We buy laboratory equipment by public tender for a group of hospitals. Their pathology departments lay cover glasses on stained slides by hand, in xylene vapour, and need an automatic bench-top coverslipper.

1. Quantity: 200 machines a year.
2. Slides conform to ISO 8037-1: 25 × 75 mm up to 26 × 76 mm, nominally 1 mm thick. They arrive upright in xylene and must stay wet until their turn comes.
3. Each slide receives one cover glass of 24 × 50 × 0.15 mm, without trapped air.
4. One load is at least 50 slides, finished unattended within 20 minutes. Cover glasses for 140 slides fit at one filling.
5. Finished slides are kept flat, in order and apart, and can be carried away together.
6. Mountant is dosed from 0.05 to 0.15 ml a slide. One filling lasts 1,000 slides.
7. Vapour must be kept from the room and from mains parts. Some laboratories have an exhaust hose of 50 mm bore; others have none.
8. A complete spilled filling of xylene stays in the machine. Broken cover glasses and up to 60 ml of purged mountant are collected.
9. The bench place is 450 mm wide and 670 mm deep, without plug and hose. With its covers shut, the machine never rises above 730 mm.
10. Two people carry it: at most 45 kg without liquids.
11. Daily loading, emptying and cleaning are done from the front and from above.
12. Opening a cover used in daily work stops the moving axes. A power failure must not drop a stained slide.
13. Supply is 230 V through an IEC C14 inlet, rated 200 W.

# The design

**What the brief fixes**

Fifty slides in 20 minutes leaves 24 s for each. The loads are small: a slide weighs 4.7 g. Wetness, vapour, thin glass and bench space shape the machine.

**Decisions**

1. **Slides wait upright in the bath and are lifted out singly.** Laying the rack on its side would let a pusher deliver slides flat, but the last would wait dry for up to 20 minutes. A gripper lifts each slide 120 mm, turns it 90° and lays it on a bed.

2. **Two racks stand in line.** Each has 30 slots at 3.8 mm pitch. Side by side, they would need a second gripper direction. In line, a bath 275 mm long over its handles, with 250 mm of travel, takes 525 mm of the 565 mm housing. The bath rides on two 10 mm rods.

3. **Finished slides go into upright magazines.** Fifty slides of 26 × 76 mm laid flat would cover 0.10 m², a third of the permitted bench. Two 30-slot magazines instead rise past a fixed entry height. The shelves lie at 4.5 mm pitch; the slots between them narrow from 2.5 to 1.9 mm and still admit a covered slide, about 1.3 mm thick with its mountant.

4. **The jaws close by spring.** A power failure then keeps the slide gripped with about 3 N. A two-lobed cam opens both jaws, and vees in the fingers gather a leaning slide. Spring-applied brakes hold the lift and the turn.

5. **A curved sole separates the cover glasses.** A flat suction pad may lift two, and dropping a glass flat traps air. Two cups bow the glass round a 250 mm radius.
   - Stress is 70,000 × 0.15 / (2 × 250) = 21 MPa.
   - The ends lift by 10²/500 + 10/250 × 10 or 20 mm, so 0.6 and 1.0 mm, and peel from the next glass.
   - The sole touches down near one end and rolls 3°, driving air ahead of the mountant. A light spring, about 3.5 N, limits the pressure.

6. **Mountant is drawn as a line.** A needle stroke of 32 mm ends 9 mm short of each end of the glass. A 250 ml bottle under air pressure feeds a valve directly above the needle.

7. **Walls divide solvent from mains and controller.** Bulkhead, partition and duct keep supply and controller outside the bath space. Air enters over the electrics, passes along the bath and leaves through carbon. A recessed 50 mm spigot serves laboratories with exhaust. The motors' relay closes only after the fan has purged the cabinet.

8. **Spills run down into one pan.** The bath's tray drains into a pan that draws out through the front door. It holds 24 × 499 × 27 mm = 0.32 l; I estimate a filling around full racks at 0.28 l.

9. **The hood stays where it is left.** The hood weighs about 1.2 kg, and its centre lies 146 mm from the hinges, so it needs 1.7 N m at worst; three torque hinges give 3 N m, and 2.4 N m after a usual 20% tolerance. Two would leave 1.6 N m, and the hood could fall on a hand. Steel plates spread the hinge load over the acrylic.

**What each axis needs and has**

I count 40% of a stepper's holding torque at speed, and 40 to 50% of that through a lead screw. Moving masses are estimates.

| Axis | Need | Available |
|---|---|---|
| Bath feed | 2 kg × 9.81 × 0.2 friction = 4 N | 17 N |
| Gripper lift | 9 N weight | 26 N; brake 0.25 N m / 6.37 mm = 39 N |
| Slide turn | 0.35 kg at 25 mm = 0.09 N m | 0.22 N m; brake 0.3 N m |
| Jaw cam | 2 × 4.5 N × 2 mm/rad = 18 N mm before friction | 50 N mm |
| Head traverse | 1.3 kg × 5 m/s² = 6.5 N | 26 N |
| Head lift | 5 N weight | 28 N |
| Needle stroke | 0.15 kg × 5 m/s² = 0.8 N before friction | 8 N |
| Outfeed | 0.3 kg × 5 m/s² = 1.5 N | 14 N |
| Magazine lift | 1 kg = 10 N | 105 N |

The slide turn has a 3:1 belt. Bath, gripper lift, traverse and outfeed use belts; magazine, head and needle use screws. Profile rails carry every straight axis except the bath.

The 6 mm head arm narrows to about 14 mm. There, an estimated 4.5 N at 106 mm gives a bending stress of 477 / 85 = 5.6 MPa.

**Making 200 a year**

- **Covers:** 1.5 mm steel, laser-cut, folded where needed and powder coated; the fascia is bare stainless. Folding needs no press tools; bends have an inside radius of one thickness.
- **Frame and carriages:** 6061 plate and bar, laser-cut or sawn, then milled or drilled where pieces locate. Base is 10 mm thick, bulkhead 8 mm. Bulkhead and chute plates each stand on two dowels, one in a round hole and one in a slot, so spacing errors cannot jam them.
- **Wet sheet parts:** 304 stainless. Bath, pan and waste box are welded tight.
- **Racks and magazines:** moulded acetal, 400 of each a year. Sixty slots per machine in each family justify the tools. Slots and walls carry 0.5 to 0.6° of draft.
- **Hood:** 5 mm acrylic, bent hot, cemented and annealed against crazing.
- **Wrist shaft, knob and needle holder:** turned from 303 bar.

**Bought parts, cables and hoses**

Motors, rails, belts, bearings, pumps, valves, sensors, fan, carbon cassette, supply and touch panel are bought. Suction cups and buffers are fluoroelastomer.

Head cables and the vacuum hose stand in bows between ties on the arm, a bridge and the duct wall. Gripper cables hang in a loop from its plate. The dispenser's hose and lead hang free, so a hand can park the needle in a vial.

**Assembly**

1. Fit board, sensor plates, bath feed and pan to the base.
2. Fit rails and motors to the bulkhead, stand it on the base, then add magazine lift and gripper.
3. Add chute, partition, duct, posts, supply, pumps and manifold.
4. Fit the deck with its outfeed and glass station, then the head.
5. Lay cables and hoses; check for leaks.
6. Connect and close the covers and rear panel, check earth, hang the hood, and load racks, magazines and glass.

Belts are tensioned by shifting their motors in wide holes. For service, the glass box, waste box, bottle and pan lift or draw out without tools.

**Check against the brief**

1. Volume: processes suit 200 a year; not costed.
2. Slides: met for size. The bed nest is 26.4 mm wide, the chute's gate 76.8 mm, the magazine 78.6 mm. At first the lowest 50 mm of each slide waits in xylene; the cover glass will reach 3 mm higher. As 60 slides leave, the level sinks by 60 × 1.25 ml / 70 cm² = 11 mm, so wetness there is missed. A small pump must replace the xylene as slides leave and keep 53 mm covered. The bath's rim, now notched down to 53 mm, must hold this level yet clear the fingers at 75 − 15 = 60 mm: to be worked out, and wetness tested.
3. Cover glass: size met, in a pocket of 24.4 × 50.4 mm; single pick-up and freedom from air to be tested.
4. Load: met, 60 slides and 160 glasses. Moves taken strictly in turn total about 10 s a slide; the 20 minutes are to be tested with settling and dosing.
5. Storage: met, on 2 × 30 separate shelves in two removable magazines, one for each hand.
6. Mountant: capacity met, since 1,000 × 0.15 = 150 ml. Dose range to be tested.
7. Vapour: separation with the fan running and both exhaust cases provided. With the mains off, vapour can drift to the supply through the bulkhead's open windows: a barrier is to be worked out; containment and ignition safety to be tested.
8. Spill: 0.32 l pan, to be tested with the chosen fill level; missed for a bath brimmed without racks, which would exceed it. The pan must take even that, at least 36 × 243 × 61 mm = 0.53 l, which also covers a working filling with the 60 × 1.3 ml = 0.08 l fed in; room for it is to be worked out. Waste: met, 34 × 58 × 34 mm = 67 ml; beside 60 ml of mountant, 7 ml is left for some 38 broken glasses of 0.18 ml.
9. Space: met with door shut, 390 × 594 mm with the screen down. Swung up almost level, the screen would bring the depth to about 717 mm. Two horns on its case therefore meet the right cover at 30°: 568 mm + 95 mm of screen = 663 mm. Missed with the door open: 568 + 216 = 784 mm. The door must change, unless the buyer, still to be asked, lets it overhang. The raised magazines reach 655 mm.
10. Mass: met by calculation, 38 kg without liquids; cables still to be weighed.
11. Access: met for daily work: bath and pan through the front door, magazines from above, glass, mountant and waste under the hood. The carbon cassette is changed from behind.
12. Stops: missed at the chute, whose mouth has no cover. Switches at hood and door cut the motor supply; whether the unbraked head and magazine lift then stay up is to be tested. Spring jaws and two brakes keep the slide.
13. Supply: inlet met. The 200 W rating isn't shown: the supply gives out up to 200 W and draws its losses on top. The loads must be added up and the motors' currents set to suit; actual draw to be measured.

**Weak spots**

The chute mouth stays open during a run, and there is no emergency button. The lift's 105 N, at peak 260 N, can crush a finger there: a lid, switched like the hood and between 655 and 730 mm high, must close the mouth and the chute's open left side; its hinge, switch and lead are to be worked out. The mains rocker then serves for emergencies. Head and magazine lift have no brake: 5 N × 8 / 2π and 10 N × 4 / 2π are each 6 N mm, to be held by motor detent and nut friction, which needs a test. Xylene splashes can craze the acrylic: a resistant coating or another material must be found. The needle is parked by hand.

**Open points**

Not yet in the model that follows:

- Holding up release: chute lid, xylene feed with the bath's rim, larger pan, vapour barrier, resistant hood, reach of the open door, power budget for 200 W.

design.py (build123d, millimetres) builds the pieces and their assembly, and ends with product, the parts list, where each made piece names the folder of its shop programs. Its other words: bodies: what moves as one, the first standing still; joins: how the copies of a body hold; joints: a tree, each at 0 in the pose drawn; stops: copies that meet at the end of a range; couples: gears, screws, belts and cables; followers: pushed along until they touch; springs: their two ends; cables: drawn only; order: each copy with the way it comes from, and how far; show: about six seconds of the product at work; yearly: how many are made in a year; spec: the ratings, loads, sizes and flows of such a product; drives: what moves each axis; tools: tool points with their payload. Part 1 of 6:

FILE: design.py
"""Automatic glass coverslipper: nine stepper axes in a sheet steel housing with an acrylic hood."""

import math
from dataclasses import dataclass
from functools import cache
from itertools import count
from typing import NamedTuple

from build123d import *


RIGHT, LEFT, REAR, FRONT, UP, DOWN = (1, 0, 0), (-1, 0, 0), (0, 1, 0), (0, -1, 0), (0, 0, 1), (0, 0, -1)
CUT = Mode.SUBTRACT


# ---------------------------------------------------------------- how sizes are written

class Run(NamedTuple):
    """From one coordinate to another."""

    lo: float
    hi: float
    mid = property(lambda self: (self.lo + self.hi) / 2)
    size = property(lambda self: self.hi - self.lo)

    def inset(self, by):
        return Run(self.lo + by, self.hi - by)


def about(mid, size):
    return Run(mid - size / 2, mid + size / 2)


def beyond(start, size):
    return Run(*sorted((start, start + size)))


def row(mid, pitch, number):
    return [mid + (k - (number - 1) / 2) * pitch for k in range(number)]


class Span:
    """The room that a piece takes in the machine. Its lowest corner is the piece's origin; it gives the piece's sketch planes."""

    def __init__(self, x, y, z):
        self.x, self.y, self.z = Run(*x), Run(*y), Run(*z)
        self.corner = Vector(self.x.lo, self.y.lo, self.z.lo)
        self.place = Location(self.corner)

    def plane(self, origin, x_dir, z_dir):
        return Plane(Vector(origin) - self.corner, x_dir, z_dir)

    def own(self, *points):
        return [Vector(point) - self.corner for point in points]

    def plan(self, z=None):
        return self.plane((0, 0, self.z.lo if z is None else z), RIGHT, UP)

    def front(self, y=None):
        return self.plane((0, self.y.hi if y is None else y, 0), RIGHT, FRONT)

    def side(self, x=None):
        return self.plane((self.x.lo if x is None else x, 0, 0), REAR, RIGHT)


def seat(at, normal, along):
    """The place of a part whose z is the normal and whose x points along."""
    return Plane(at, along, normal).location


def spots(place, *points):
    return [tuple(round(v, 4) for v in (place * Location(point)).position) for point in points]


def pointing(place, way):
    return tuple(round(v, 6) for v in Vector(spots(place, way)[0]) - place.position)


# ---------------------------------------------------------------- bought drive parts (catalogue sizes)

class MotorSize(NamedTuple):
    side: float
    length: float
    holes: float
    screw: float
    deep: float
    pilot: float
    shaft: float
    reach: float


NEMA17 = MotorSize(42.3, 40, 31, 3, 4.5, 22, 5, 24)
NEMA14 = MotorSize(35, 34, 26, 3, 4.5, 22, 5, 22)
JAW_NEMA14 = NEMA14._replace(length=28, reach=20)
BRAKE_NEMA17 = NEMA17._replace(length=70)
BRAKE_NEMA14 = NEMA14._replace(length=62)
LIFT_NEMA17 = NEMA17._replace(shaft=8, reach=375)
HEAD_NEMA14 = NEMA14._replace(shaft=6, reach=75)
NEEDLE_NEMA8 = MotorSize(20, 38, 16, 2, 2.5, 15, 3.5, 70)
PILOT_PLAY, SHAFT_FLAT, LEAD_BOSS = 0.2, 0.5, 4


class NutSize(NamedTuple):
    screw: float
    lead: float
    flange: float
    thick: float
    barrel: float
    length: float
    holes: float
    hole_d: float = 3


LIFT_NUT = NutSize(8, 4, 22, 3.5, 10.2, 15, 16)
HEAD_NUT = NutSize(6, 8, 19, 3.5, 8.2, 12, 14)
NEEDLE_NUT = NutSize(3.5, 4, 15, 2.5, 6.2, 10, 11, 2.4)
NUT_PLAY = 0.8  # a nut is run up to its motor, finds its own place on the screw, and only then is screwed tight


class RailSize(NamedTuple):
    wide: float
    high: float
    pitch: float
    screw: float
    head: float
    sink: float
    top: float
    gap: float
    block_wide: float
    block_long: float
    along: float
    across: float
    deep: float


MINI12 = RailSize(12, 8, 25, 3, 6, 4.5, 13, 3, 27, 34.7, 15, 20, 3.5)
MINI9 = RailSize(9, 6.5, 20, 3, 6, 3.5, 10, 2, 20, 28.9, 10, 15, 3.5)
MINI7 = RailSize(7, 4.8, 15, 2, 4.2, 2.3, 8, 1.5, 17, 22.5, 8, 12, 2.5)


class PlungerSize(NamedTuple):
    d: float
    long: float
    nose: float


PIN_PLUNGER, LONG_PLUNGER = PlungerSize(3, 12, 1), PlungerSize(5, 18, 2.4)
BUFFER = (8, 12)  # higher than the rails, so that a carriage meets it

# GT2 belts, 6 wide
BELT_PITCH, BELT_WIDE, BELT_BACK, BELT_LAND, BELT_TOOTH = 2, 6, 0.38, 0.25, 0.75
PULLEY_FACE, PULLEY_FLANGE, PULLEY_HUB = 7, 1, 7
PULLEY_SET = PULLEY_FACE / 2 + PULLEY_FLANGE + PULLEY_HUB / 2
TAKE_UP = 2.2  # a belt is tensioned by pushing its motor aside, in holes that much too wide
BELT_RISE = 5  # from the plate that carries the pulleys to the belt's middle
# Each end of a belt lies with six teeth in a grooved plate, which two screws draw down on the belt and on the clamp's heel.
CLAMP_TEETH, CLAMP_HOLES, CLAMP_OUT, CLAMP_TOP, BELT_SQUEEZE = 12, 8, 4.5, MINI12.top - BELT_RISE, 0.1
CLAMP = Span(about(0, CLAMP_TEETH * BELT_PITCH), (BELT_SQUEEZE - BELT_LAND, CLAMP_OUT + 3), (-PULLEY_FACE / 2, CLAMP_TOP))
CLAMP_PLATE = Span(CLAMP.x, beyond(CLAMP.y.lo, -3), (CLAMP.z.lo, CLAMP_TOP - 0.2))
CLAMP_HEEL, CLAMP_REBATE, CLAMP_GROOVE, CLAMP_THREAD = 1.2, 2, (1.2, 0.9), 6
CLAMP_SCREWS = [(x, CLAMP_PLATE.y.lo, 4.8) for x in CLAMP.x.inset(3)]


def pitch_radius(teeth):
    return teeth * BELT_PITCH / (2 * math.pi)


class Motor:
    """A stepper in its place: the flange's middle, the shaft's direction, and the side on which the leads leave."""

    def __init__(self, size, at, shaft, leads):
        self.size, self.at, self.shaft, self.leads = size, at, shaft, leads
        self.place = seat(at, shaft, Vector(shaft).cross(Vector(leads)))
        self.outlet = spots(self.place, (0, -size.side / 2 - 2, LEAD_BOSS - size.length))[0]

    def holes(self, plate):
        return spots(self.place, *[(x, y, plate) for x in about(0, self.size.holes) for y in about(0, self.size.holes)])

    def pulley(self, rise, flipped=False):
        return self.place * Location((0, 0, rise), (180 * flipped, 0, 0))


class Guide:
    """A miniature rail in its place."""

    def __init__(self, size, length, at, normal, along):
        self.size, self.length, self.normal, self.along = size, length, normal, along
        self.place = seat(at, normal, along)
        self.steps = row(0, size.pitch, int((length - 8) // size.pitch) + 1)
        self.holes = spots(self.place, *[(x, 0, size.high - size.sink) for x in self.steps])
        self.ends = spots(self.place, *[(x, 0, 0) for x in about(0, length + 9)])

    def block(self, at):
        """The carriage's place, where its middle has that coordinate along the rail."""
        return self.place * Location((at - self.place.position.dot(Vector(self.along)), 0, 0))

    def block_holes(self, at, plate):
        s = self.size
        return spots(self.block(at), *[(x, y, s.top + plate) for x in about(0, s.along) for y in about(0, s.across)])


class BeltDrive:
    """A belt from a motor's pulley to an idler; the clamp grips the run that lies toward `out`."""

    def __init__(self, motor, teeth, rise, along, centres, out, clamp_at):
        self.motor, self.teeth, self.centres = motor, teeth, abs(centres)
        normal, along, out, radius = Vector(motor.shaft), Vector(along), Vector(out), pitch_radius(teeth)
        hub = Vector(motor.at) + normal * rise
        self.belt = seat(hub, normal, along * math.copysign(1, centres))
        self.idler_at = tuple(hub + along * centres)
        self.idler = seat(self.idler_at, normal, along)
        self.clamp = seat(hub + along * (clamp_at - hub.dot(along)) + out * radius, normal, out.cross(normal))
        self.sizes = (teeth, teeth, self.centres, abs(clamp_at - hub.dot(along)))
        self.degrees_a_mm = math.degrees(1 / radius) * normal.cross(out).dot(along)

    def clamp_holes(self, plate):
        return spots(self.clamp, *[(x, CLAMP_OUT, CLAMP_TOP + plate) for x in about(0, CLAMP_HOLES)])


# ---------------------------------------------------------------- housing

WIDTH, DEPTH = 390, 565
SKIN = 1.5  # sheet of the covers, bent at an inside radius of one thickness
KNEE = 2 * SKIN
FOOT_D, FOOT_H, FOOT_STUD = 60, 25, 8
FEET = [(x, y, FOOT_H) for x, y in ((34, 38), (44, 435), (319, 38), (319, 435))]  # the rear left one stands inside the cover's screws
SKIRT, WAIST, ROOF = FOOT_H - SKIN, 330, 498
BAY = Run(77, 190)  # the loading bay between the two covers
LANE = BAY.mid
SEAM, CORNER_GAP, RELIEF = 0.8, 0.2, 0.5
WALL_Y, BACK = 262, DEPTH - SKIN
LIP, TOP_LIP, RETURN = 20, 14, 22
COVER_PLAY, COVER_LEAD_IN = 1.2, 1  # the side covers are screwed under the base, and their tops slide over the frame with that much room
LEFT_COVER = Span((0, BAY.lo), (0, BACK), (SKIRT, WAIST))
RIGHT_COVER = Span((BAY.hi, WIDTH), (0, BACK), (SKIRT, WAIST))
UPPER = Span((BAY.lo, WIDTH), (WALL_Y - LIP, BACK), (WAIST - SKIN, ROOF))
REAR_PANEL = Span((0, WIDTH), (BACK, DEPTH), (SKIRT, ROOF))
WINDOW_X, WINDOW_Z = Run(100, 303), Run(366, 467)
WALL_FOOT = Run(238, 370)
FORK_NOTCH = (89, 437)  # x and z
VENT_X, VENT_Z, VENT_WIDE = row(347, 5, 10), Run(388, 416), 2.2
SKIRT_SCREWS = [(8.5, y, SKIRT) for pair in (142, 415) for y in about(pair, 28)]
FASCIA = Span(BAY.inset(SEAM), (0, 30), (247, WAIST))
DOOR = Span(BAY.inset(SEAM), (0, 13), (SKIRT, FASCIA.z.lo - SKIN))
KNOB_AT, KNOB_D, KNOB_LONG, KNOB_NECK, KNOB_ENDS = (LANE, 0, 200), 15, 22, 8, (3, 6)
KNOB_FLANK, KNOB_EDGE, KNOB_THREAD = 2, 1, 8
BUTT_LONG, BUTT_LEAF, BUTT_T, BUTT_KNUCKLE, BUTT_HOLES, BUTT_OUT = 30, 15, 1, 4, 15, 9.5
STRIP_T, STRIP_WIDE = 2, 9  # under the screw heads; it holds the thin leaf flat against the base
DOOR_AXIS = (SKIN + BUTT_KNUCKLE / 2, FOOT_H - BUTT_T + BUTT_KNUCKLE / 2)  # y, z
DOOR_HINGES = [Location((x, *DOOR_AXIS)) for x in about(LANE, 62)]
DOOR_STUDS = [p for h in DOOR_HINGES for p in spots(h, *[(x, SKIN - DOOR_AXIS[0], BUTT_OUT) for x in about(0, BUTT_HOLES)])]
ROCKER_AT, ROCKER_RIM, ROCKER_CUT, ROCKER_DEEP, ROCKER_TILT = (32, 0, 88), (32, 25, 2.2), (30.2, 22.2), 17, 8
ROCKER_PLACE, TAB = seat(ROCKER_AT, FRONT, UP), (0.8, 6.3, 9)
ROCKER_TABS = [(x, y, -ROCKER_DEEP - TAB[2]) for x in (0, 10) for y in about(0, 11)]

# hood
ACRYLIC, HOOD_R = 5, 135
HOOD = Span((96, WIDTH), (4, WALL_Y - 1), (WAIST + 1.5, ROOF))
LEFT_CHEEK = Span(beyond(HOOD.x.lo, ACRYLIC), (HOOD.y.lo + ACRYLIC, HOOD.y.hi), (HOOD.z.lo, ROOF - ACRYLIC))
RIGHT_CHEEK = Span(beyond(WIDTH, -ACRYLIC), LEFT_CHEEK.y, LEFT_CHEEK.z)
CHEEK_NOTCH = (140, 365)  # y and z: the slide leaves through it
HINGE_LONG, HINGE_BARREL, HINGE_RISE, HINGE_LEAF, HINGE_T, HINGE_HOLES, HINGE_OUT = 48, 9, 7, 22, 2.5, 28, 15
HINGE_LUG, HINGE_WINDOW = 3, 10
BACKING = (56, 20)  # a plate under each hinge spreads its torque over the acrylic
HOOD_AXIS = (WALL_Y - 0.5, ROOF + HINGE_RISE)  # y, z
HOOD_HINGES = [Location((x, *HOOD_AXIS)) for x in row(HOOD.x.mid, 90.5, 3)]
BUMPERS = [(x, 7, WAIST) for x in about(HOOD.x.mid, 220)]

# screen
SCREEN = Span((194, WIDTH), (-26, -6), (115.5, 255))
SCREEN_EDGE, SCREEN_Z, SCREEN_STEP, SCREEN_BEVEL, PANEL_R = 0.8, 178, 1, 1.2, 4
SCREEN_WINDOW, SCREEN_RECESS = (157, 88, 3), (173, 104, 8)  # wide, high, corner radius
PANEL = Span(about(SCREEN.x.mid, 165), (SCREEN.y.lo + 3, SCREEN.y.hi - 2), about(SCREEN_Z, 100))  # 7 inch touch panel
SCREEN_BACK = Span(SCREEN.x.inset(3), (PANEL.y.hi, SCREEN.y.hi), SCREEN.z.inset(3))
SCREEN_AXIS, SCREEN_BARREL, SCREEN_LEAF = (-4, 258.7), 7, 2.9
SCREEN_HINGE = Location((SCREEN.x.mid, *SCREEN_AXIS))
SCREEN_HINGE_Z = 243
# Two horns on the case, beside the hinge, lie flat on the cover at the end of the swing, so that the screen keeps within the bench place.
SCREEN_ANGLE, HORN_PITCH, HORN_WIDE, HORN_FRONT = 30, 160, 16, SCREEN.y.lo + 2
HORN_FACE = [(y, SCREEN_AXIS[1] - (SCREEN_AXIS[0] + (y - SCREEN_AXIS[0]) * math.cos(math.radians(SCREEN_ANGLE))) / math.sin(math.radians(SCREEN_ANGLE)))
             for y in (SCREEN.y.hi, HORN_FRONT + 6)]
SCREEN_CORD, GROMMET_BORE, GROMMET_HOLE = (SCREEN.x.mid, 0, 216), 7, 10

# ---------------------------------------------------------------- frame

BASE = Span(Run(0, WIDTH).inset(3.5), Run(0, DEPTH).inset(3.5), beyond(FOOT_H, 10))
FLOOR = BASE.z.hi
DECK = Span((62, BASE.x.hi), (BASE.y.lo, 330), beyond(WAIST - SKIN, -6))
TABLE = DECK.z.hi
DECK_EDGE, LIP_ROOM = TABLE - COVER_PLAY, TOP_LIP + 2  # the deck is rebated under the covers
DECK_LEAD_INS = [[(x, y, DECK_EDGE - COVER_LEAD_IN - RELIEF) for y in DECK.y.inset(-4)] for x in DECK.x.inset(-RELIEF)]
BULKHEAD = Span((58, BASE.x.hi), beyond(DECK.y.hi, 8), (FLOOR, 494))
FACE = BULKHEAD.y.lo  # rails and belts lie on it, the motors stand behind
PASSAGE_X, PASSAGE_TOP = Run(106, 172), 215
BULKHEAD_LEFT, BULKHEAD_STEP = 79.5, (338, 483)  # the cable bridge runs over the step
CABLE_WINDOW, CABLE_WINDOW_R = (Run(288, 372), Run(118, 152)), 12
AIR_WINDOW = (345, 385, 66)  # x, z, diameter
BAR = 15
POSTS = [(x, y, FLOOR) for x, y in ((WIDTH - 11.5, 23.5), (11.5, BACK - SKIN - BAR / 2), (WIDTH - 11.5, BACK - SKIN - BAR / 2))]
POST_HOLES, POST_THREAD = (89, 280), 17
DOOR_POST = Span(about(87, BAR), about(23.5, BAR), (FLOOR, DECK.z.lo))
LEDGE = Span((283, 383), beyond(FACE, -BAR), beyond(DECK.z.lo, -BAR))
CARRIAGE_T, BRACKET_T = 5, 8
CARRIAGE_Y = beyond(FACE - MINI12.top, -CARRIAGE_T)
CATCH = Span(beyond(DOOR_POST.x.hi, 12), (SKIN, DOOR_POST.y.hi), about(215, 36))
CATCH_HOLES = [(CATCH.x.hi, DOOR_POST.y.mid, z) for z in about(CATCH.z.mid, 20)]

# ---------------------------------------------------------------- slides (ISO 8037-1) and cover glasses

SLIDE_WIDE, SLIDE_LONG, SLIDE_T = 25, 75, 1
GLASS_WIDE, GLASS_LONG, GLASS_STACK = 24, 50, 24
SLIDE_Y, SLIDE_Z = 184, 349  # middle and underside of a slide on the bed
WIDEST_SLIDE, LONGEST_SLIDE = 26, 76
SLIDE_FRONT = SLIDE_Y - LONGEST_SLIDE / 2  # the end that stood on the rack's floor
GLASS_Y, GLASS_T, GLASS_PLAY = 174, 0.15, 0.4

# ---------------------------------------------------------------- chute and magazine lift (A8)

CHUTE_X, CHUTE_Y, CHUTE_T, CHUTE_TOP = Run(35, BAY.lo), about(SLIDE_Y, 92), 8, 610
FLARE, FLARE_Z, CHUTE_R = 19, 498, 22
TRACK_X, TRACK_DEEP, TRACK_BOTTOM = Run(41, 72), 3, 55
GATE_Z = about(SLIDE_Z + SLIDE_T / 2, 14)  # the slide enters the track here
GATE_DEEP, GATE_LEAD = 0.4, 1.5  # the gate squares a slide up, and has a lead-in at each end of it
KEY_GROOVE, KEY_OUT, KEY_WIDE = beyond(TRACK_X.hi, -3.5), 2, 2.5  # in the rear plate only: a magazine goes in one way
EDGE_SCREWS = CHUTE_Y.inset(3.2)
FRONT_PLATE = Span((CHUTE_X.lo - FLARE, CHUTE_X.hi), beyond(CHUTE_Y.lo, CHUTE_T), (FLOOR, CHUTE_TOP))
REAR_PLATE = Span(FRONT_PLATE.x, beyond(CHUTE_Y.hi, -CHUTE_T), FRONT_PLATE.z)
FOOT_PLATE = Span(beyond(CHUTE_X.lo, -SKIN), CHUTE_Y.inset(-2), (WAIST + CORNER_GAP, 371))
FOOT_LUG = (6, about(346, 6))  # on its rear edge
CHUTE_GUARD = Span((59, 84), CHUTE_Y.inset(-SKIN), (385, CHUTE_TOP))
GUARD_TOP, GUARD_R, GUARD_TONGUE, GUARD_SCREWS = 589, 8, (66, 46), (66, about(488, 120))
ENTRY_GUIDE = Span(beyond(CHUTE_X.hi, 6), (CHUTE_Y.lo - 1, FRONT_PLATE.y.hi - GATE_DEEP), (334, 380))
GUIDE_LEAD_IN = [(ENTRY_GUIDE.x.hi - GATE_LEAD - 1, ENTRY_GUIDE.y.hi + 1, z) for z in ENTRY_GUIDE.z.inset(-4)]
GATE_LEAD_IN = [(CHUTE_X.hi + 1, REAR_PLATE.y.lo + GATE_DEEP + GATE_LEAD + 1, z) for z in GATE_Z.inset(3.5)]
RISER_GUARD = Span((55, HOOD.x.lo - 1), (CHUTE_Y.hi, WALL_Y - RELIEF), (WAIST + 1, FORK_NOTCH[1] + 8))  # shuts the fork in behind the chute
RISER_FLANGE = Run(RISER_GUARD.z.lo, CHUTE_GUARD.z.lo - 3)
STAY = Span(about(66, BAR), (CHUTE_Y.hi, FACE), about(300, BAR))
MAGAZINE_DEEP, MAGAZINE_WIDE, MAGAZINE_HIGH, MAGAZINE_WALL = 30.4, 81.2, 145, 1.3
SHELF_PITCH, SHELF_GAP, SHELF_FIRST, SHELF_OUT, SLOTS, DRAFT, MOUTH_FLARE = 4.5, 2.5, 9, 7, 30, 0.6, 0.7  # a slide at one wall keeps 3.4 of the other shelf
STACKING_RIB, STACKING_RIBS = (2, 0.6), 56
LIFT_STROKE, LIFT_Z, FORK_TOP = 300, 105, 65
MAGAZINES = [seat((TRACK_X.mid - MAGAZINE_DEEP / 2, SLIDE_Y, FORK_TOP + (k + 0.5) * MAGAZINE_HIGH), RIGHT, REAR) for k in range(2)]
LIFT_GUIDE = Guide(MINI12, 340, (93, FACE, LIFT_Z + LIFT_STROKE / 2), FRONT, UP)
LIFT_X, LIFT_Y = 96, 296
LIFT_MOTOR = Motor(LIFT_NEMA17, (LIFT_X, LIFT_Y, FLOOR + 1 + NEMA17.length), UP, LEFT)
LIFT_SHELF = Span(about(LIFT_X, 46), (LIFT_Y - 23, FACE), beyond(LIFT_MOTOR.at[2], BRACKET_T))
LIFT_BLOCK = Span(about(93, MINI12.block_wide), (280, CARRIAGE_Y.hi), (LIFT_Z - 14, 133))
LIFT_LEDGE_X, LIFT_LEDGE_Z = Run(85, LIFT_BLOCK.x.hi), beyond(LIFT_BLOCK.z.hi, -13)
LIFT_NUT_PLACE = Location((LIFT_X, LIFT_Y, LIFT_LEDGE_Z.lo), (0, 0, 45))
STEADY = Span(about(LIFT_X, 22), (LIFT_Y - 11, FACE), beyond(440, BRACKET_T))
HEAVY_T, HEAVY_R = 3, 4  # sheet and bend radius of fork and sensor plates
FORK = Span((46, LIFT_LEDGE_X.lo), (SLIDE_Y - 32, CARRIAGE_Y.lo - 0.5), (FLOOR + 4.5, LIFT_BLOCK.z.hi))
FORK_RISER = Run(248, 270)

# ---------------------------------------------------------------- gripper (A2, A3, A4)

GRIP_STROKE, GRIP_ABOVE = 120, 10  # it rises that far above the bed
PIVOT_Y, PIVOT_Z = 256, SLIDE_Z + SLIDE_T / 2
PIVOT_TO_SLIDE, FINGER_GRIP = PIVOT_Y - SLIDE_FRONT - SLIDE_LONG, 15
GRIP_Z = PIVOT_Z - 100  # middle of the carriage
GRIP_MID = GRIP_Z + GRIP_ABOVE - GRIP_STROKE / 2
GRIP_GUIDE = Guide(MINI12, 160, (232, FACE, GRIP_MID), FRONT, UP)
GRIP_MOTOR = Motor(BRAKE_NEMA17, (262, BULKHEAD.y.hi, 298), FRONT, DOWN)  # without power its brake holds 39 N at the belt
GRIP_BELT = BeltDrive(GRIP_MOTOR, 20, BULKHEAD.y.size + BELT_RISE, UP, -194, LEFT, GRIP_Z)
WRIST_TEETH, WRIST_CENTRES, WRIST_WALL, WRIST_RISE = (60, 20), 58.6, 5.5, 7  # a belt of 200
WRIST = Span((194, 210), (PIVOT_Y - 19, CARRIAGE_Y.lo), (PIVOT_Z - 78, PIVOT_Z + 14))
WRIST_SHOULDER, WRIST_HEAD_Y = PIVOT_Z - 35, PIVOT_Y + 21
GRIP_PLATE = Span((WRIST.x.lo, 258), CARRIAGE_Y, (GRIP_Z - 56, WRIST_SHOULDER))
WRIST_MOTOR = Motor(BRAKE_NEMA14, (WRIST.x.lo + WRIST_WALL, PIVOT_Y, PIVOT_Z - WRIST_CENTRES), LEFT, DOWN)  # its brake holds 0.3 N m at the wrist
WRIST_PULLEY = seat((WRIST.x.lo - WRIST_RISE, PIVOT_Y, PIVOT_Z), LEFT, REAR) * Rotation(0, 0, 180)
WRIST_BELT = seat(WRIST_PULLEY.position, LEFT, DOWN)
BEARING_BORE, BEARING_D, BEARING_WIDE, BEARING_FLANGE, BEARING_LIP = 6, 15, 5, 17, 1.2  # F696
BEARING_SEAT, SHAFT_SEAT = BEARING_D - 0.01, BEARING_BORE + 0.008  # N7 and m5; both rings are tight, so the bearings have clearance C3
BEARINGS = [seat((WRIST.x.lo, PIVOT_Y, PIVOT_Z), LEFT, REAR), seat((WRIST.x.hi, PIVOT_Y, PIVOT_Z), RIGHT, REAR)]
WRIST_HOME = (PIVOT_Y - 9.5, PIVOT_Z - 24)  # y and z of the switch; the front edge of the gripper's lug passes it 2 degrees out of the plumb
JAW_T, JAW_EAR, JAW_STROKE, JAW_BLOCK, JAW_RAIL_Z = 4, 4.2, 3, 14.5, PIVOT_Z - 18
JAW_FINGER, FINGER_VEE, JAW_POST = 4.5, 1.7, 18  # a vee along each finger gathers a slide that leans by up to 1.2, and centres it
FINGER_GROOVE = [((SLIDE_WIDE + SLIDE_T) / 2, 0, -z) for z in beyond(PIVOT_TO_SLIDE, FINGER_GRIP).inset(-2)]
GRIPPER_FACE = PIVOT_Y + JAW_T / 2 + MINI7.top
GRIPPER = Span((LANE - 31, LANE + 41), (PIVOT_Y - 8.5, GRIPPER_FACE + 6), (PIVOT_Z - 27, PIVOT_Z + 23))
LUG_X = beyond(GRIPPER.x.hi, -8)
CAM_Z, CAM_WIDE, CAM_LONG = PIVOT_Z + 5, 8, 8.5
LOBE_R, LOBE_CENTRE, CAM_TURN = 5.6, (1.2, -1.6), 106  # two greased eccentric lobes, which rise by 2 a radian at most
JAW_GUIDE = Guide(MINI7, 60, (LANE, GRIPPER_FACE, JAW_RAIL_Z), FRONT, RIGHT)
JAW_MOTOR = Motor(JAW_NEMA14, (LANE, GRIPPER.y.hi, CAM_Z), FRONT, RIGHT)
JAWS = [Location((LANE, PIVOT_Y, PIVOT_Z), (0, 0, turn)) for turn in (0, 180)]
CAM_PLACE, CAM_SET = JAW_MOTOR.place * Location((0, 0, GRIPPER.y.hi - PIVOT_Y + JAW_T / 2 - CAM_LONG)), 3
SHAFT_D, SHAFT_SHOULDER = 8, WRIST.x.lo - BEARING_LIP - LUG_X.lo
SHAFT_GROOVE, CLIP_GROOVE = beyond(WRIST.x.hi + BEARING_LIP - LUG_X.lo, 0.75), 5  # DIN 6799 5
SHAFT_LONG, SHAFT_FLAT_LONG, SHAFT_PLAY, PRESS = SHAFT_GROOVE.hi + 2, 18, 0.02, 0.02
SHAFT_PLACE = seat((LUG_X.lo, PIVOT_Y, PIVOT_Z), RIGHT, REAR)
ANCHOR_LONG, ANCHOR_EYE, ANCHOR_NECK = 8, 6.5, 3
JAW_ANCHORS = [(x, PIVOT_Y - JAW_T / 2, CAM_Z) for x in about(LANE, 2 * JAW_POST)]
BALANCE_X = 211.5
SPINE_X = about(BALANCE_X, 15)  # the grip plate's tail, for the spring and the cables
BALANCE_ANCHORS = [(BALANCE_X, CARRIAGE_Y.hi, GRIP_PLATE.z.lo + 6), (BALANCE_X, FACE, 335)]


class Coil(NamedTuple):
    wire: float
    outer: float
    coils: float
    free: float
    fitted: float
    ends: str


JAW_SPRING = Coil(0.45, 4.5, 24, 19, 2 * JAW_POST - ANCHOR_NECK, "hooks")  # grips with 3.1 N
BALANCE_SPRING = Coil(0.9, 9, 105, 112, BALANCE_ANCHORS[1][2] - BALANCE_ANCHORS[0][2] - ANCHOR_NECK, "hooks")

# ---------------------------------------------------------------- bath feed (A1)

FEED_STROKE, FEED_HOME = 250, 141
RACK_WIDE, RACK_LONG, RACK_HIGH, RACK_WALL, RACK_DRAFT = 30.4, 117.4, 58, 2, 0.5
# A slot is narrowest at its throat, just under the rim, and its draft opens downward: the top of a slide leans by 0.56 at most.
RACK_PITCH, RACK_SLOT, RACK_INSIDE, RACK_RIB, RACK_CENTRES = 3.8, 1.4, 26.6, 2.5, 117.8
RACK_THROAT, RACK_LEAD_ANGLE, RACK_BAR, RACK_WINDOW = RACK_HIGH - 3, 10, (8, 112.8), (14, 113.8)
RACK_KEY, RACK_KEY_Z, RACK_NOTCH, RACK_EDGE = 4.2, 12, 4.4, 0.6  # a rib on each side of a rack drops into a notch of the adapter
TAKEN = 4
BATH_Y = PIVOT_Y - RACK_CENTRES / 2 - ((SLOTS - 1) / 2 - TAKEN) * RACK_PITCH
RACK_FLOOR = PIVOT_Z + GRIP_ABOVE - GRIP_STROKE - PIVOT_TO_SLIDE - SLIDE_LONG
RACKS = [Location((LANE, y, RACK_FLOOR - RACK_WALL)) for y in about(BATH_Y, RACK_CENTRES)]
WAITING = [(LANE, PIVOT_Y - k * RACK_PITCH, RACK_FLOOR) for k in range(1, SLOTS - TAKEN)]
THIN = 1  # sheet of bath, adapter, boxes and inner walls
ADAPTER = Span(about(LANE, 33.2), about(BATH_Y, 238.5), beyond(RACK_FLOOR - RACK_WALL - THIN, 77))
ADAPTER_SIDE, NOTCH_DEEP, NOTCH_LEAD = 24, 13, 3
BATH = Span(about(LANE, 36), about(BATH_Y, 245), beyond(ADAPTER.z.lo - THIN, 62))
BATH_SIDE = Span(beyond(BATH.x.lo, -THIN), BATH.y, BATH.z)
HANDLE_OUT, HANDLE_DOWN = 15, 7  # one at each end of the bath
# The adapter stands clear of the bath's walls. A hook on each of its ends straddles the bath's side, in a narrow notch and in a wide one.
HOOK_OUT, HOOK_Z, HOOK_SLIT, HOOK_LEAD = 4, Run(BATH.z.hi - 9, BATH.z.hi + 4), 1.4, 2.2
RIM_NOTCHES, RIM_NOTCH_Z = (HOOK_SLIT, 5), BATH.z.hi - 5
# The bath touches the tray with its floor only, between two slopes that centre it. It drops behind the low front lip, against which a plunger presses it.
SEAT_PLAY, SEAT_END_PLAY, SEAT_SLOPE = 0.6, 1.2, 1.9
TRAY_LIP, TRAY_RIM, TRAY_END, SUMP, GUTTER, DRAIN = 3.5, 1.5, 10, (12, 1), 10, 6.5
SEAT_X, SEAT_Y = BATH.x.inset(-THIN - SEAT_PLAY / 2), Run(BATH.y.lo, BATH.y.hi + SEAT_END_PLAY)
SEAT_SLOPES = [[(x, y, BATH.z.lo) for y in SEAT_Y.inset(SUMP[0] / 2)] for x in SEAT_X]
TRAY = Span(about(LANE, 46), (SEAT_Y.lo - 4, SEAT_Y.hi + TRAY_END), beyond(BATH.z.lo - HEAVY_T, 12))
BATH_PLUNGER = seat((LANE, SEAT_Y.hi, BATH.z.lo + 4), FRONT, RIGHT)
PAN = Span(about(LANE, 26), (21, 520), beyond(FLOOR, 28))
PAN_END = Span(PAN.x, beyond(PAN.y.lo, -THIN), PAN.z)
ROD_D, ROD_X, ROD_Y, ROD_Z = 10, about(LANE, 28), Run(81, 451), 98
BUSH_D, BUSH_LONG, BUSH_FLANGE = 12, 10, 18
CARRIER = Span(about(LANE, 48), about(BATH_Y, 60), (88, TRAY.z.lo))
CARRIER_BORE = 8  # depth of the counterbores for the clamp's screws
ROD_STAND = Span(about(LANE, 48), beyond(ROD_Y.lo, 10), (FLOOR, TRAY.z.lo - 2))
ROD_STANDS = [ROD_STAND.place, Location((ROD_STAND.x.hi, ROD_Y.hi, FLOOR), (0, 0, 180))]
FEED_BUFFER, FEED_BUFFER_LONG = (LANE - 17, ROD_STAND.y.hi, 114), FEED_HOME - CARRIER.y.size / 2 - ROD_STAND.y.hi
STAND_X = beyond(CARRIER.x.hi + MINI12.top, BRACKET_T)
FEED_MOTOR = Motor(NEMA17, (STAND_X.hi, ROD_Y.hi + 25, 99), LEFT, UP)  # a driver passes the rod stand to all four of its screws
FEED_BELT = BeltDrive(FEED_MOTOR, 30, BRACKET_T + BELT_RISE, REAR, -416, UP, BATH_Y)
MOTOR_STAND = Span(STAND_X, about(FEED_MOTOR.at[1], 46), (FLOOR, 122))
IDLER_STAND = Span(STAND_X, about(FEED_BELT.idler_at[1], 30), (FLOOR, 112))
SENSOR_PLATE = Span((LANE - 40.5, LANE - 15), about(PIVOT_Y, 28), (FLOOR, 202))
ACROSS_LANE = Location((2 * LANE, 2 * PIVOT_Y, 0), (0, 0, 180))
BEAM_SIZE, BEAM_HOLES, BEAM_SLIT = (5, 12, 24), (-6, -13), (0.5, 3)  # the slit is the origin; it is narrower than a slide is thick
BEAM_PLACE = Location((SENSOR_PLATE.x.lo + HEAVY_T, PIVOT_Y, 195))

# ---------------------------------------------------------------- head (A5, A6)

CROSS_RANGE, HEAD_X, CUP_Z, HEAD_STROKE = Run(170, 350), 270, 380, 45
STACK_X, CROSS_X, CROSS_Z = HEAD_X - 40, HEAD_X + 2, 438  # lead screw; carriage
CROSS_GUIDE = Guide(MINI12, 220, (CROSS_RANGE.mid + CROSS_X - HEAD_X, FACE, CROSS_Z), FRONT, RIGHT)
CROSS_MOTOR = Motor(NEMA17, (362, BULKHEAD.y.hi, 470), FRONT, DOWN)
CROSS_CLAMP_X = STACK_X + 25  # its screws lie beside the head's motor
CROSS_BELT = BeltDrive(CROSS_MOTOR, 20, BULKHEAD.y.size + BELT_RISE, RIGHT, -266, UP, CROSS_CLAMP_X)
HEAD_PLATE = Span((STACK_X - 19, CROSS_X + 14), CARRIAGE_Y, (354, 485))
HEAD_PLATE_STEP = (CROSS_CLAMP_X + 14, 458)
HEAD_Z = 431  # middle of the small carriage
HEAD_GUIDE = Guide(MINI9, 80, (STACK_X, CARRIAGE_Y.lo, HEAD_Z - HEAD_STROKE / 2), FRONT, UP)
NUT_BLOCK = Span((STACK_X - 20, STACK_X + 28), beyond(CARRIAGE_Y.lo - MINI9.top, -22), (421, 447))
NUT_BLOCK_WIDE, WING_Y = 33, beyond(CARRIAGE_Y.lo - 18, 6)
HEAD_SHELF = Span(about(STACK_X, 38), (NUT_BLOCK.y.mid - 19, CARRIAGE_Y.lo), beyond(451, BRACKET_T))
HEAD_MOTOR = Motor(HEAD_NEMA14, (STACK_X, NUT_BLOCK.y.mid, HEAD_SHELF.z.hi), DOWN, REAR)
HEAD_NUT_PLACE = seat((STACK_X, NUT_BLOCK.y.mid, NUT_BLOCK.z.hi), DOWN, REAR)
ARM = Span((STACK_X - 27, HEAD_X + 13), (GLASS_Y - 38, NUT_BLOCK.y.hi - 0.5), beyond(NUT_BLOCK.z.lo, -6))
ARM_NECK, ARM_PADDLE, TONGUE_WIDE = 16, about(GLASS_Y, 58), 21
ARM_CRANK = beyond(NUT_BLOCK.y.lo, -10)  # here the arm steps in to the nut block's side, so that the raised magazine lift passes it
BRIDGE = Span((ARM.x.lo - 6, STACK_X + 14), (CARRIAGE_Y.lo - THIN, FACE + 34), (475, HEAD_PLATE.z.hi + 2 * THIN))  # carries the cables
# The cups bow the top glass round the convex sole, so that its ends peel off the next one, which stays flat.
# The sole sets the glass down near its front end and rolls back; let go, the glass springs flat, and the mountant drives the air out before it.
# The block turns on a low pin, and lifts off it once it has rolled under the spring: only its 3.5 N press. A second pin ends the turn.
HEAD_TOP, SOLE_R, SOLE_ANGLE, ROCK_ANGLE, HEAD_FLOAT = CUP_Z + 28, 250, 3, 4, 1.2
CUP_Y, CUP_PROUD = about(GLASS_Y - 5, 20), 1
SOLE_Y = CUP_Y.mid - SOLE_R * math.sin(math.radians(SOLE_ANGLE))  # its lowest line
HEAD_BLOCK = Span(about(HEAD_X, 20), about(GLASS_Y, GLASS_LONG - 4), (CUP_Z + CUP_PROUD, HEAD_TOP))
ROCK_Y, ROCK_Z, STOP_Z, ROCK_PIN, TAB_WIDE = HEAD_BLOCK.y.hi - 5, CUP_Z + 11, HEAD_TOP - 4.5, (3, 20), 10
PIN_Y, PIN_Z, STOP_PIN_Z = (about(at, ROCK_PIN[0]) for at in (ROCK_Y, ROCK_Z, STOP_Z))
PIN_SLOTS = [(about(ROCK_Y, ROCK_PIN[0] + 0.05), Run(PIN_Z.lo - HEAD_FLOAT, PIN_Z.hi)),
             (Run(PIN_Y.lo - (STOP_Z - ROCK_Z) * math.sin(math.radians(ROCK_ANGLE)), PIN_Y.hi), Run(STOP_PIN_Z.lo - HEAD_FLOAT, STOP_PIN_Z.hi).inset(-0.2))]
HANGER = Span(HEAD_BLOCK.x.inset(-1), about(ROCK_Y, 9), (ROCK_Z - 3.5, ARM.z.lo))
CUP_D, CUP_LONG, CUP_HEX, CUP_SPIGOT, CUP_WELL = 10, 15, (8, 3), (4, 3.5), 13  # a well takes the socket that tightens the fitting
CUPS = [(HEAD_X, y, CUP_Z + CUP_LONG + rise) for y, rise in zip(CUP_Y, (0, 1))]
GALLERY_Z, GALLERY_PLUG = CUP_Z + 23.5, 4
HEAD_BARB, BARB_ROOM = (HEAD_X, CUPS[0][1], HEAD_TOP), 13
GLASS_SENSOR = (HEAD_X + 5.5, CUP_Y.mid, CUP_Z + 7)
ROCK_SEAT = Run(HEAD_TOP - 4, ARM.z.lo + 2)
ROCK_SPRING_AT = (HEAD_X - 5.5, GLASS_SENSOR[1], ROCK_SEAT.lo)
ROCK_SPRING = Coil(0.45, 5, 8, 19, ROCK_SEAT.size, "closed")

# ---------------------------------------------------------------- needle stroke (A9)

# The needle is drawn along the slide, so that the mountant goes down as a line that ends 9 short of each end of the glass.
NEEDLE_STROKE, NEEDLE_AT, NEEDLE_TIP = about(0, 32), (HEAD_X - 24, GLASS_Y, ARM.z.hi + 2), CUP_Z - 1
SOCKET = Span(about(NEEDLE_AT[0], 16), about(GLASS_Y, 16), beyond(NEEDLE_AT[2], -6))
HOLDER_D, HOLDER_PLAY, HOLDER_BELOW, HOLDER_COLLAR, HOLDER_EDGE = 10, 0.05, 14, (24, 6), 0.5
O_RING, HOLDER_GROOVE, HOLDER_GROOVE_D = (7, 1.5), about(-SOCKET.z.size / 2, 2), 7.4  # the ring holds the needle in its socket, squeezed by 13%
PORT_D, PORT_DEEP, VALVE_SIZE = 5, 6, (16, 28)  # M5 air ports
NEEDLE_X, NEEDLE_Y, NEEDLE_Z = ARM.x.lo + 12, GLASS_Y + 4, ARM.z.hi + 18  # rail and lead screw; carriage; lead screw
NEEDLE_RAIL = beyond(ARM.y.lo + 9.5, 60)
NEEDLE_GUIDE = Guide(MINI7, NEEDLE_RAIL.size, (NEEDLE_X, NEEDLE_RAIL.mid, ARM.z.hi), UP, REAR)
NEEDLE_SLIDE = Span((NEEDLE_X - MINI7.block_wide / 2, SOCKET.x.hi), (SOCKET.y.lo, GLASS_Y + HOLDER_COLLAR[0] / 2), (SOCKET.z.lo, NEEDLE_Z + 8))
SLIDE_WEB, SLIDE_BODY_Z = beyond(NEEDLE_AT[0] - HOLDER_COLLAR[0] / 2 - RELIEF, -9), Run(ARM.z.hi + MINI7.top, NEEDLE_SLIDE.z.hi)
ARM_SLOT = Run(SLIDE_WEB.lo, SOCKET.x.hi).inset(-1)
NEEDLE_BRACKET = Span((ARM.x.lo, NEEDLE_AT[0] + 7), beyond(NEEDLE_RAIL.hi, BRACKET_T), (ARM.z.hi, NEEDLE_Z + 12))
NEEDLE_MOTOR = Motor(NEEDLE_NEMA8, (NEEDLE_X, NEEDLE_BRACKET.y.hi, NEEDLE_Z), FRONT, UP)
NEEDLE_NUT_PLACE = seat((NEEDLE_X, NEEDLE_SLIDE.y.lo, NEEDLE_Z), REAR, UP)

# ---------------------------------------------------------------- outfeed (A7) and deck

OUT_STROKE, BED_X = 120, 177
OUT_X, OUT_Y = BED_X + 86, 128
OUT_GUIDE = Guide(MINI9, 155, (OUT_X - OUT_STROKE / 2, OUT_Y, TABLE), UP, RIGHT)
OUT_MOTOR = Motor(NEMA14, (294, 104, DECK.z.lo), UP, REAR)
OUT_RISE = 10
OUT_BELT = BeltDrive(OUT_MOTOR, 16, DECK.z.size + OUT_RISE, RIGHT, -180, REAR, OUT_X)
SPACER_D, SPACER_BORE, SPACER_LONG = 7, 3.2, OUT_RISE - BELT_RISE
BED_BLOCK = Span(about(OUT_X, 20), about(OUT_Y, 22), beyond(TABLE + MINI9.top, BRACKET_T))
NEST_X, FENCE, FENCE_LEAD = beyond(BED_X - SLIDE_WIDE / 2, WIDEST_SLIDE + 0.4), 1.3, 0.5  # the left fence is the slide's datum
BED = Span((NEST_X.lo - FENCE, OUT_X + 12), (107, SLIDE_Y + 20), beyond(BED_BLOCK.z.hi, 4))
NECK_Y, BED_STEP, BED_TOP = Run(153.5, 174), 226, BED.z.lo + HEAVY_T  # the tongue lies under the sole, and passes between the magazine's shelves
# At the laydown point a spring plunger presses the slide against the fence; for a wider slide the bed stops so much sooner.
PUSHER_OUT, PUSHER_Y = 0.6, about(SLIDE_Y, 10)
PUSHER = seat((BED_X + SLIDE_WIDE / 2 + PUSHER_OUT, SLIDE_Y, PIVOT_Z), LEFT, REAR)
POSITIONER = Span((148, PUSHER.position.X + 11), (160, PUSHER_Y.hi), (TABLE, PIVOT_Z + 3))
POSITIONER_FOOT = TABLE + 6
DRIP_WELL = (about(BED_X + NEEDLE_AT[0] - HEAD_X + 1, 9), about(NEEDLE_AT[1], 16), 4)  # under the needle while the glass is laid
WELL_X, WELL_Y, DECK_LEFT, DECK_REAR = about(LANE, 45), Run(143, 222), 90, 268
WORK_GUARD = Span((123, 238), (90, 131), (TABLE, 428))
WORK_GUARD_R, WORK_GUARD_FOOT = 35, 16
STATION = Span(about(345, 36), about(GLASS_Y, 84), (TABLE, 363))
STATION_STEP = (STATION.x.lo + 4, 166, 342)  # its left side is set back below, from here to the rear

GLASS_POCKET = Span(about(STATION.x.mid, GLASS_WIDE + GLASS_PLAY), about(GLASS_Y, GLASS_LONG + GLASS_PLAY), beyond(STATION.z.hi + 3, -27.5))
BOX_WALL, BOX_CORNER, BOX_LEAD_IN, FINGER_SLOT = 3.5, (7, 2.2), 0.6, 20  # a corner's relief: its diameter, and how far inside the walls its middle lies
STACK_Z = GLASS_POCKET.z.lo
GLASS_BOX = Span(GLASS_POCKET.x.inset(-BOX_WALL), GLASS_POCKET.y.inset(-BOX_WALL), (STACK_Z - BOX_WALL, GLASS_POCKET.z.hi))
BOX_HOLE, BOX_SLOT = 5.1, 7  # the box hangs on two pins, by a hole and a slot
PIN_D, PIN_HOLE, PIN_CORE, PIN_OUT, PIN_IN, PIN_POINT, PIN_TIP = 5, 4.95, 4.8, 32, 12, 9, 1.2
PINS = [(STATION.x.mid, y, STATION.z.hi) for y in about(GLASS_Y, 69)]
WASTE_BOX = Span(about(307, 34), about(GLASS_Y + 2, 60), (TABLE - 34, TABLE + THIN))  # welded tight: it takes broken glass and 60 ml of purged mountant
WASTE_SIDE = Span(beyond(WASTE_BOX.x.lo, -THIN), WASTE_BOX.y, WASTE_BOX.z)
WASTE_EAR, WASTE_PLAY = 10, 1
BOTTLE_AT, BOTTLE_D, BOTTLE_HIGH, CAP_D, CAP_HIGH = (254, 53, 263), 70, 143, 54, 25  # 250 ml, GL45
LINER_D = 76  # a welded cup round the bottle, which keeps a leak
BOTTLE_WELL = Span(about(BOTTLE_AT[0], 120), about(BOTTLE_AT[1], 50), (BOTTLE_AT[2] - 2 * SKIN, DECK.z.lo))
BOTTLE_WELL_WIDE = LINER_D + 7
PARK = Span((112, 152), (34, 64), (TABLE, 375))
PARK_LEG, PARK_ARM, VIAL_D, VIAL_HIGH = 12, 20, 18, 42
VIAL_AT = (PARK.x.lo + 13, PARK.y.mid, TABLE)
PARK_HOLES = [(PARK.x.hi - 5, PARK.y.lo, z) for z in row(364, 5, 4)]
HOOD_SWITCH = Span((365, 375), about(112, 28), beyond(TABLE, 12))
HOOD_MAGNET = (RIGHT_CHEEK.x.lo, HOOD_SWITCH.y.mid + 8, TABLE + 9)  # its pole faces one end of the reed
DECK_HOLES = {"hood": (360, 80), "air": (324, 45), "valve": (326, 72)}

# ---------------------------------------------------------------- sensors

FLAG_WIDE, FLAG_HOLES, FLAG_OUT, FLAG_BACK, FLAG_DROP = 14, 7, 8, 4.5, 14.5
FLAG_IN = FLAG_OUT - 1.7  # from the carriage's edge to the flag's screws
BARRIER_HOLES, BARRIER_BASE, BARRIER_GAP, BARRIER_HIGH, LEAD_HOLE = 20, (7, 27, 3), 5, 10, 6
BARRIER_SPACER = (6, 3)  # the bed's flag passes over the positioner, so its barrier stands on two spacers to reach it
FEED_FLAG_Z, OUT_FLAG_X = 113, 235
FLAGS = {
    "feed": seat((LANE, CARRIER.y.lo - THIN, FEED_FLAG_Z), REAR, RIGHT),
    "grip": seat((GRIP_PLATE.x.lo + FLAG_IN, CARRIAGE_Y.lo, GRIP_Z), FRONT, UP),
    "cross": seat((CROSS_X, CARRIAGE_Y.lo, HEAD_PLATE.z.lo + FLAG_IN), FRONT, LEFT),
    "head": seat((NUT_BLOCK.x.hi - FLAG_IN, WING_Y.lo, CROSS_Z), FRONT, DOWN),
    "out": seat((OUT_FLAG_X, NECK_Y.hi - FLAG_IN, BED_TOP), UP, RIGHT),
}
BARRIERS = {
    "feed": seat((LANE, ROD_STAND.y.hi, FEED_FLAG_Z - FLAG_OUT), REAR, LEFT),
    "grip": seat((GRIP_PLATE.x.lo + FLAG_IN - FLAG_OUT, FACE, GRIP_Z + GRIP_ABOVE), FRONT, UP),
    "cross": seat((CROSS_RANGE.lo + CROSS_X - HEAD_X, FACE, HEAD_PLATE.z.lo + FLAG_IN - FLAG_OUT), FRONT, RIGHT),
    "head": seat((NUT_BLOCK.x.hi - FLAG_IN + FLAG_OUT, CARRIAGE_Y.lo, CROSS_Z), FRONT, DOWN),
    "out": seat((OUT_FLAG_X, NECK_Y.hi - FLAG_IN + FLAG_OUT, TABLE + BARRIER_SPACER[1]), UP, RIGHT),
    "lift": seat((FORK.x.hi - HEAVY_T / 2, CHUTE_Y.hi + 6, FLOOR), UP, FRONT),
}
DECK_BUSHES = [*DECK_HOLES.values(), tuple(BARRIERS["out"].position)[:2]]
PROBE_D, PROBE_PITCH, PROBE_LONG = 5, 0.5, 26  # barrel sensors M5 x 0.5; the origin is the sensing face, the barrel points to +z
PROBE_NUT, PROBE_GAP = (8, 2.5), 0.4  # the gap is half the assured range of the inductive ones
NEEDLE_HOME = NEEDLE_SLIDE.y.hi + NEEDLE_STROKE.hi + PROBE_GAP
PROBES = {
    "wrist": seat((LUG_X.hi + PROBE_GAP, *WRIST_HOME), RIGHT, REAR),
    "jaws": seat((LANE + 23.5, PIVOT_Y + JAW_T / 2 + PROBE_GAP, CAM_Z), REAR, RIGHT),
    "needle": seat((NEEDLE_AT[0], NEEDLE_HOME, NEEDLE_AT[2] + HOLDER_COLLAR[1] / 2), REAR, RIGHT),  # finds the holder's collar, unless the needle is parked
    "glass": Location(GLASS_SENSOR),
    "slide": seat((BED_X, BED.y.hi + 8, SLIDE_Z - 7), DOWN, RIGHT),  # sees whether the bed came back empty
    "magazine": seat((48, REAR_PLATE.y.lo + TRACK_DEEP + RELIEF, 315), REAR, RIGHT),  # finds the top of the stack as the lift rises
    "stroke": seat((SLIDE_WEB.hi - 3, NEEDLE_HOME, NEEDLE_Z), REAR, RIGHT),
}
MAGAZINE_LEAD = (70, FACE, PROBES["magazine"].position.Z)

# ---------------------------------------------------------------- air, extraction and electrics

MANIFOLD = Span(about(305, 112), about(180, 20), beyond(FLOOR, 20))
MANIFOLD_GALLERY = 47  # two of them: vacuum from the left, pressure from the right
AIR_VALVES, AIR_GAUGES, AIR_BARBS = ([(x, MANIFOLD.y.mid, MANIFOLD.z.hi) for x in about(MANIFOLD.x.mid, pitch)] for pitch in (24, 58, 86))
PUMPS = [(x, 105, FLOOR) for x, _, _ in AIR_BARBS]
PUMP_HOLES, PUMP_FOOT, PUMP_MOTOR, PUMP_HEAD, PUMP_PORTS = 44, (56, 32, 4), (28, 45), (32, 26), 14  # the inlet is the front port
# Bulkhead, partition and duct divide the solvent space from mains, supply and board. Fresh air enters at the rear and cools
# the electrics, passes the bulkhead's windows, and is drawn along the bath into the duct, through the carbon and out of the spigot.
PARTITION = Span((CHUTE_X.lo - THIN, BULKHEAD.x.lo + 14), (SKIN + RELIEF, BULKHEAD.y.hi), (FLOOR, DECK_EDGE))
PARTITION_BAY, PARTITION_FOOT = Run(122, 271), Run(4, 112)  # it steps round the chute
DUCT_X, DUCT_Y, DUCT_TOP, DUCT_FLANGE = Run(PASSAGE_X.lo - THIN, 224), Run(BULKHEAD.y.hi, BACK).inset(CORNER_GAP), 340, 15
DUCT = Span((DUCT_X.lo - DUCT_FLANGE, DUCT_X.hi - THIN), DUCT_Y, (FLOOR, DUCT_TOP))
DUCT_WALL = Span(beyond(DUCT_X.hi, -DUCT_FLANGE), DUCT_Y, (FLOOR, DUCT_TOP + 22))
DUCT_TONGUE = beyond(440, TONGUE_WIDE)  # the fixed end of the head's cables is tied to it
DUCT_CORD, DUCT_BORE, DUCT_HOLE = (DUCT_X.hi, 400, 100), 14, 18
FILTER_BOX = Span(about(DUCT_X.mid, 110), beyond(BACK, -70), about(265, 110))
FILTER_EAR, FILTER_RIM, FILTER_PLENUM, FILTER_SQUEEZE = 17, 7, 6, 1.25  # each rim ends in a gasket of 4, squeezed between box and cover
FILTER = Span(FILTER_BOX.x.inset(KNEE), beyond(FILTER_BOX.y.lo + SKIN - FILTER_SQUEEZE, 45), FILTER_BOX.z.inset(KNEE))
FILTER_ROOM = FILTER.y.inset(FILTER_SQUEEZE)
FILTER_COVER = Span(FILTER_BOX.x.inset(2), (FILTER_ROOM.hi, DEPTH + SKIN), FILTER_BOX.z.inset(-FILTER_EAR))
FILTER_SCREWS = FILTER_BOX.z.inset(-10)
SPIGOT_AT, SPIGOT_D, SPIGOT_LONG = (FILTER.x.mid, FILTER_ROOM.hi + SKIN, FILTER.z.mid), 50, 25  # for an exhaust hose of 50
AIR_INLETS, AIR_SLOT = (50, 300), (42, 3.5)  # behind supply and board
FAN_SIDE, FAN_T, FAN_HOLES, FAN_BORE = 80, 25, 71.5, 76
FAN_PLACE = seat((FILTER_BOX.x.mid, FILTER_BOX.y.lo, FILTER_BOX.z.mid), FRONT, RIGHT)
SUPPLY = Span((25, 55), (300, 515), beyond(FLOOR, 115))
SUPPLY_HOLES = [(SUPPLY.x.mid, y, FLOOR) for y in about(SUPPLY.y.mid, 150)]
SUPPLY_TERMINALS = [(SUPPLY.x.lo + 12, SUPPLY.y.lo, z) for z in row(SUPPLY.z.mid, 9.5, 9)]  # from below: L, N, earth, three of 0 V, three of 24 V
INLET_AT, INLET_CUT = (48, DEPTH, 190), (27.5, 32)  # IEC C14
INLET_PLACE, INLET_DEEP = seat(INLET_AT, REAR, LEFT), 24
INLET_TABS = [(x, y, -INLET_DEEP - TAB[2]) for x, y in ((-7, 3), (7, 3), (0, 7))]  # L behind its fuse, N, earth
RECEPTACLE = (4, 9, 22)  # insulated, on every mains tab
EARTH_POINTS = [seat((x, y, FLOOR), UP, along) for x, y, along in (  # for inlet, supply and the four studs
    (66, 500, REAR), (28, 190, REAR), (28, 100, REAR), (80, 500, REAR), (280, 50, FRONT), (350, 551, LEFT))]
EARTH_STUDS = [seat((SKIN, 90, 240), RIGHT, REAR), seat((90, BACK, 190), FRONT, DOWN),  # left cover, rear panel, right cover, upper housing
               seat((SCREEN.x.mid, SKIN, 150), REAR, DOWN), seat((WIDTH - SKIN, 500, 410), LEFT, DOWN)]
TIE_STRAP, TIE_HEAD, TIE_ROOM = (2.5, 1), (3.6, 4.7, 5), 4.2
TIES = {  # place, and the width and thickness of what it is drawn round with the cables
    "Arm": (Location((ARM.x.lo + ARM_NECK / 2, NEEDLE_MOTOR.outlet[1] + 10.5, ARM.z.lo)), ARM_NECK, ARM.z.size),
    "Bridge": (Location((BRIDGE.x.lo + TONGUE_WIDE / 2, BRIDGE.y.hi - 6, BRIDGE.z.hi - THIN)), TONGUE_WIDE, THIN),
    "Gripper": (seat((BALANCE_X, CARRIAGE_Y.hi, GRIP_PLATE.z.lo + 15), FRONT, RIGHT), SPINE_X.size, CARRIAGE_T),
    "Duct": (seat((DUCT.x.hi, DUCT_TONGUE.mid, DUCT_TOP + 10), RIGHT, REAR), TONGUE_WIDE, THIN),
}
CLIP_D, CLIP_WIDE, CLIP_T, CLIP_SCREW = 6, 10, 1.2, 11
CLIP_PLACE = seat((WRIST.x.mid, WRIST.y.hi - 9, WRIST_SHOULDER), UP, FRONT)
MAINS_X, MAINS_Y = 19.5, (100, 215, 350)
MAINS_CLIPS = [seat((MAINS_X, y, FLOOR), UP, LEFT) for y in MAINS_Y]
STANDOFF, BOARD_HOLE = 10, 3.2
BOARD = Span((228, 378), (347, 543), beyond(FLOOR + STANDOFF, 1.6))
BOARD_HOLES = [(x, y) for x in BOARD.x.inset(5) for y in (BOARD.y.lo + 5, BOARD.y.mid, BOARD.y.hi - 5)]
MOTOR_SOCKETS = dict(zip(("out", "wrist", "jaws", "lift", "feed", "grip", "head", "cross", "stroke"), ((245, y) for y in row(BOARD.y.mid, 21, 9))))
INPUT_SOCKETS = dict(zip(
    ("slide", "magazine", "out", "wrist", "jaws", "needle", "vacuum", "pressure", "lift", "feed", "lamp", "beam", "grip", "cross", "head", "stroke", "glass"),
    [(x, y) for y in row(412, 12.5, 9) for x in (316, 332)][1:]))
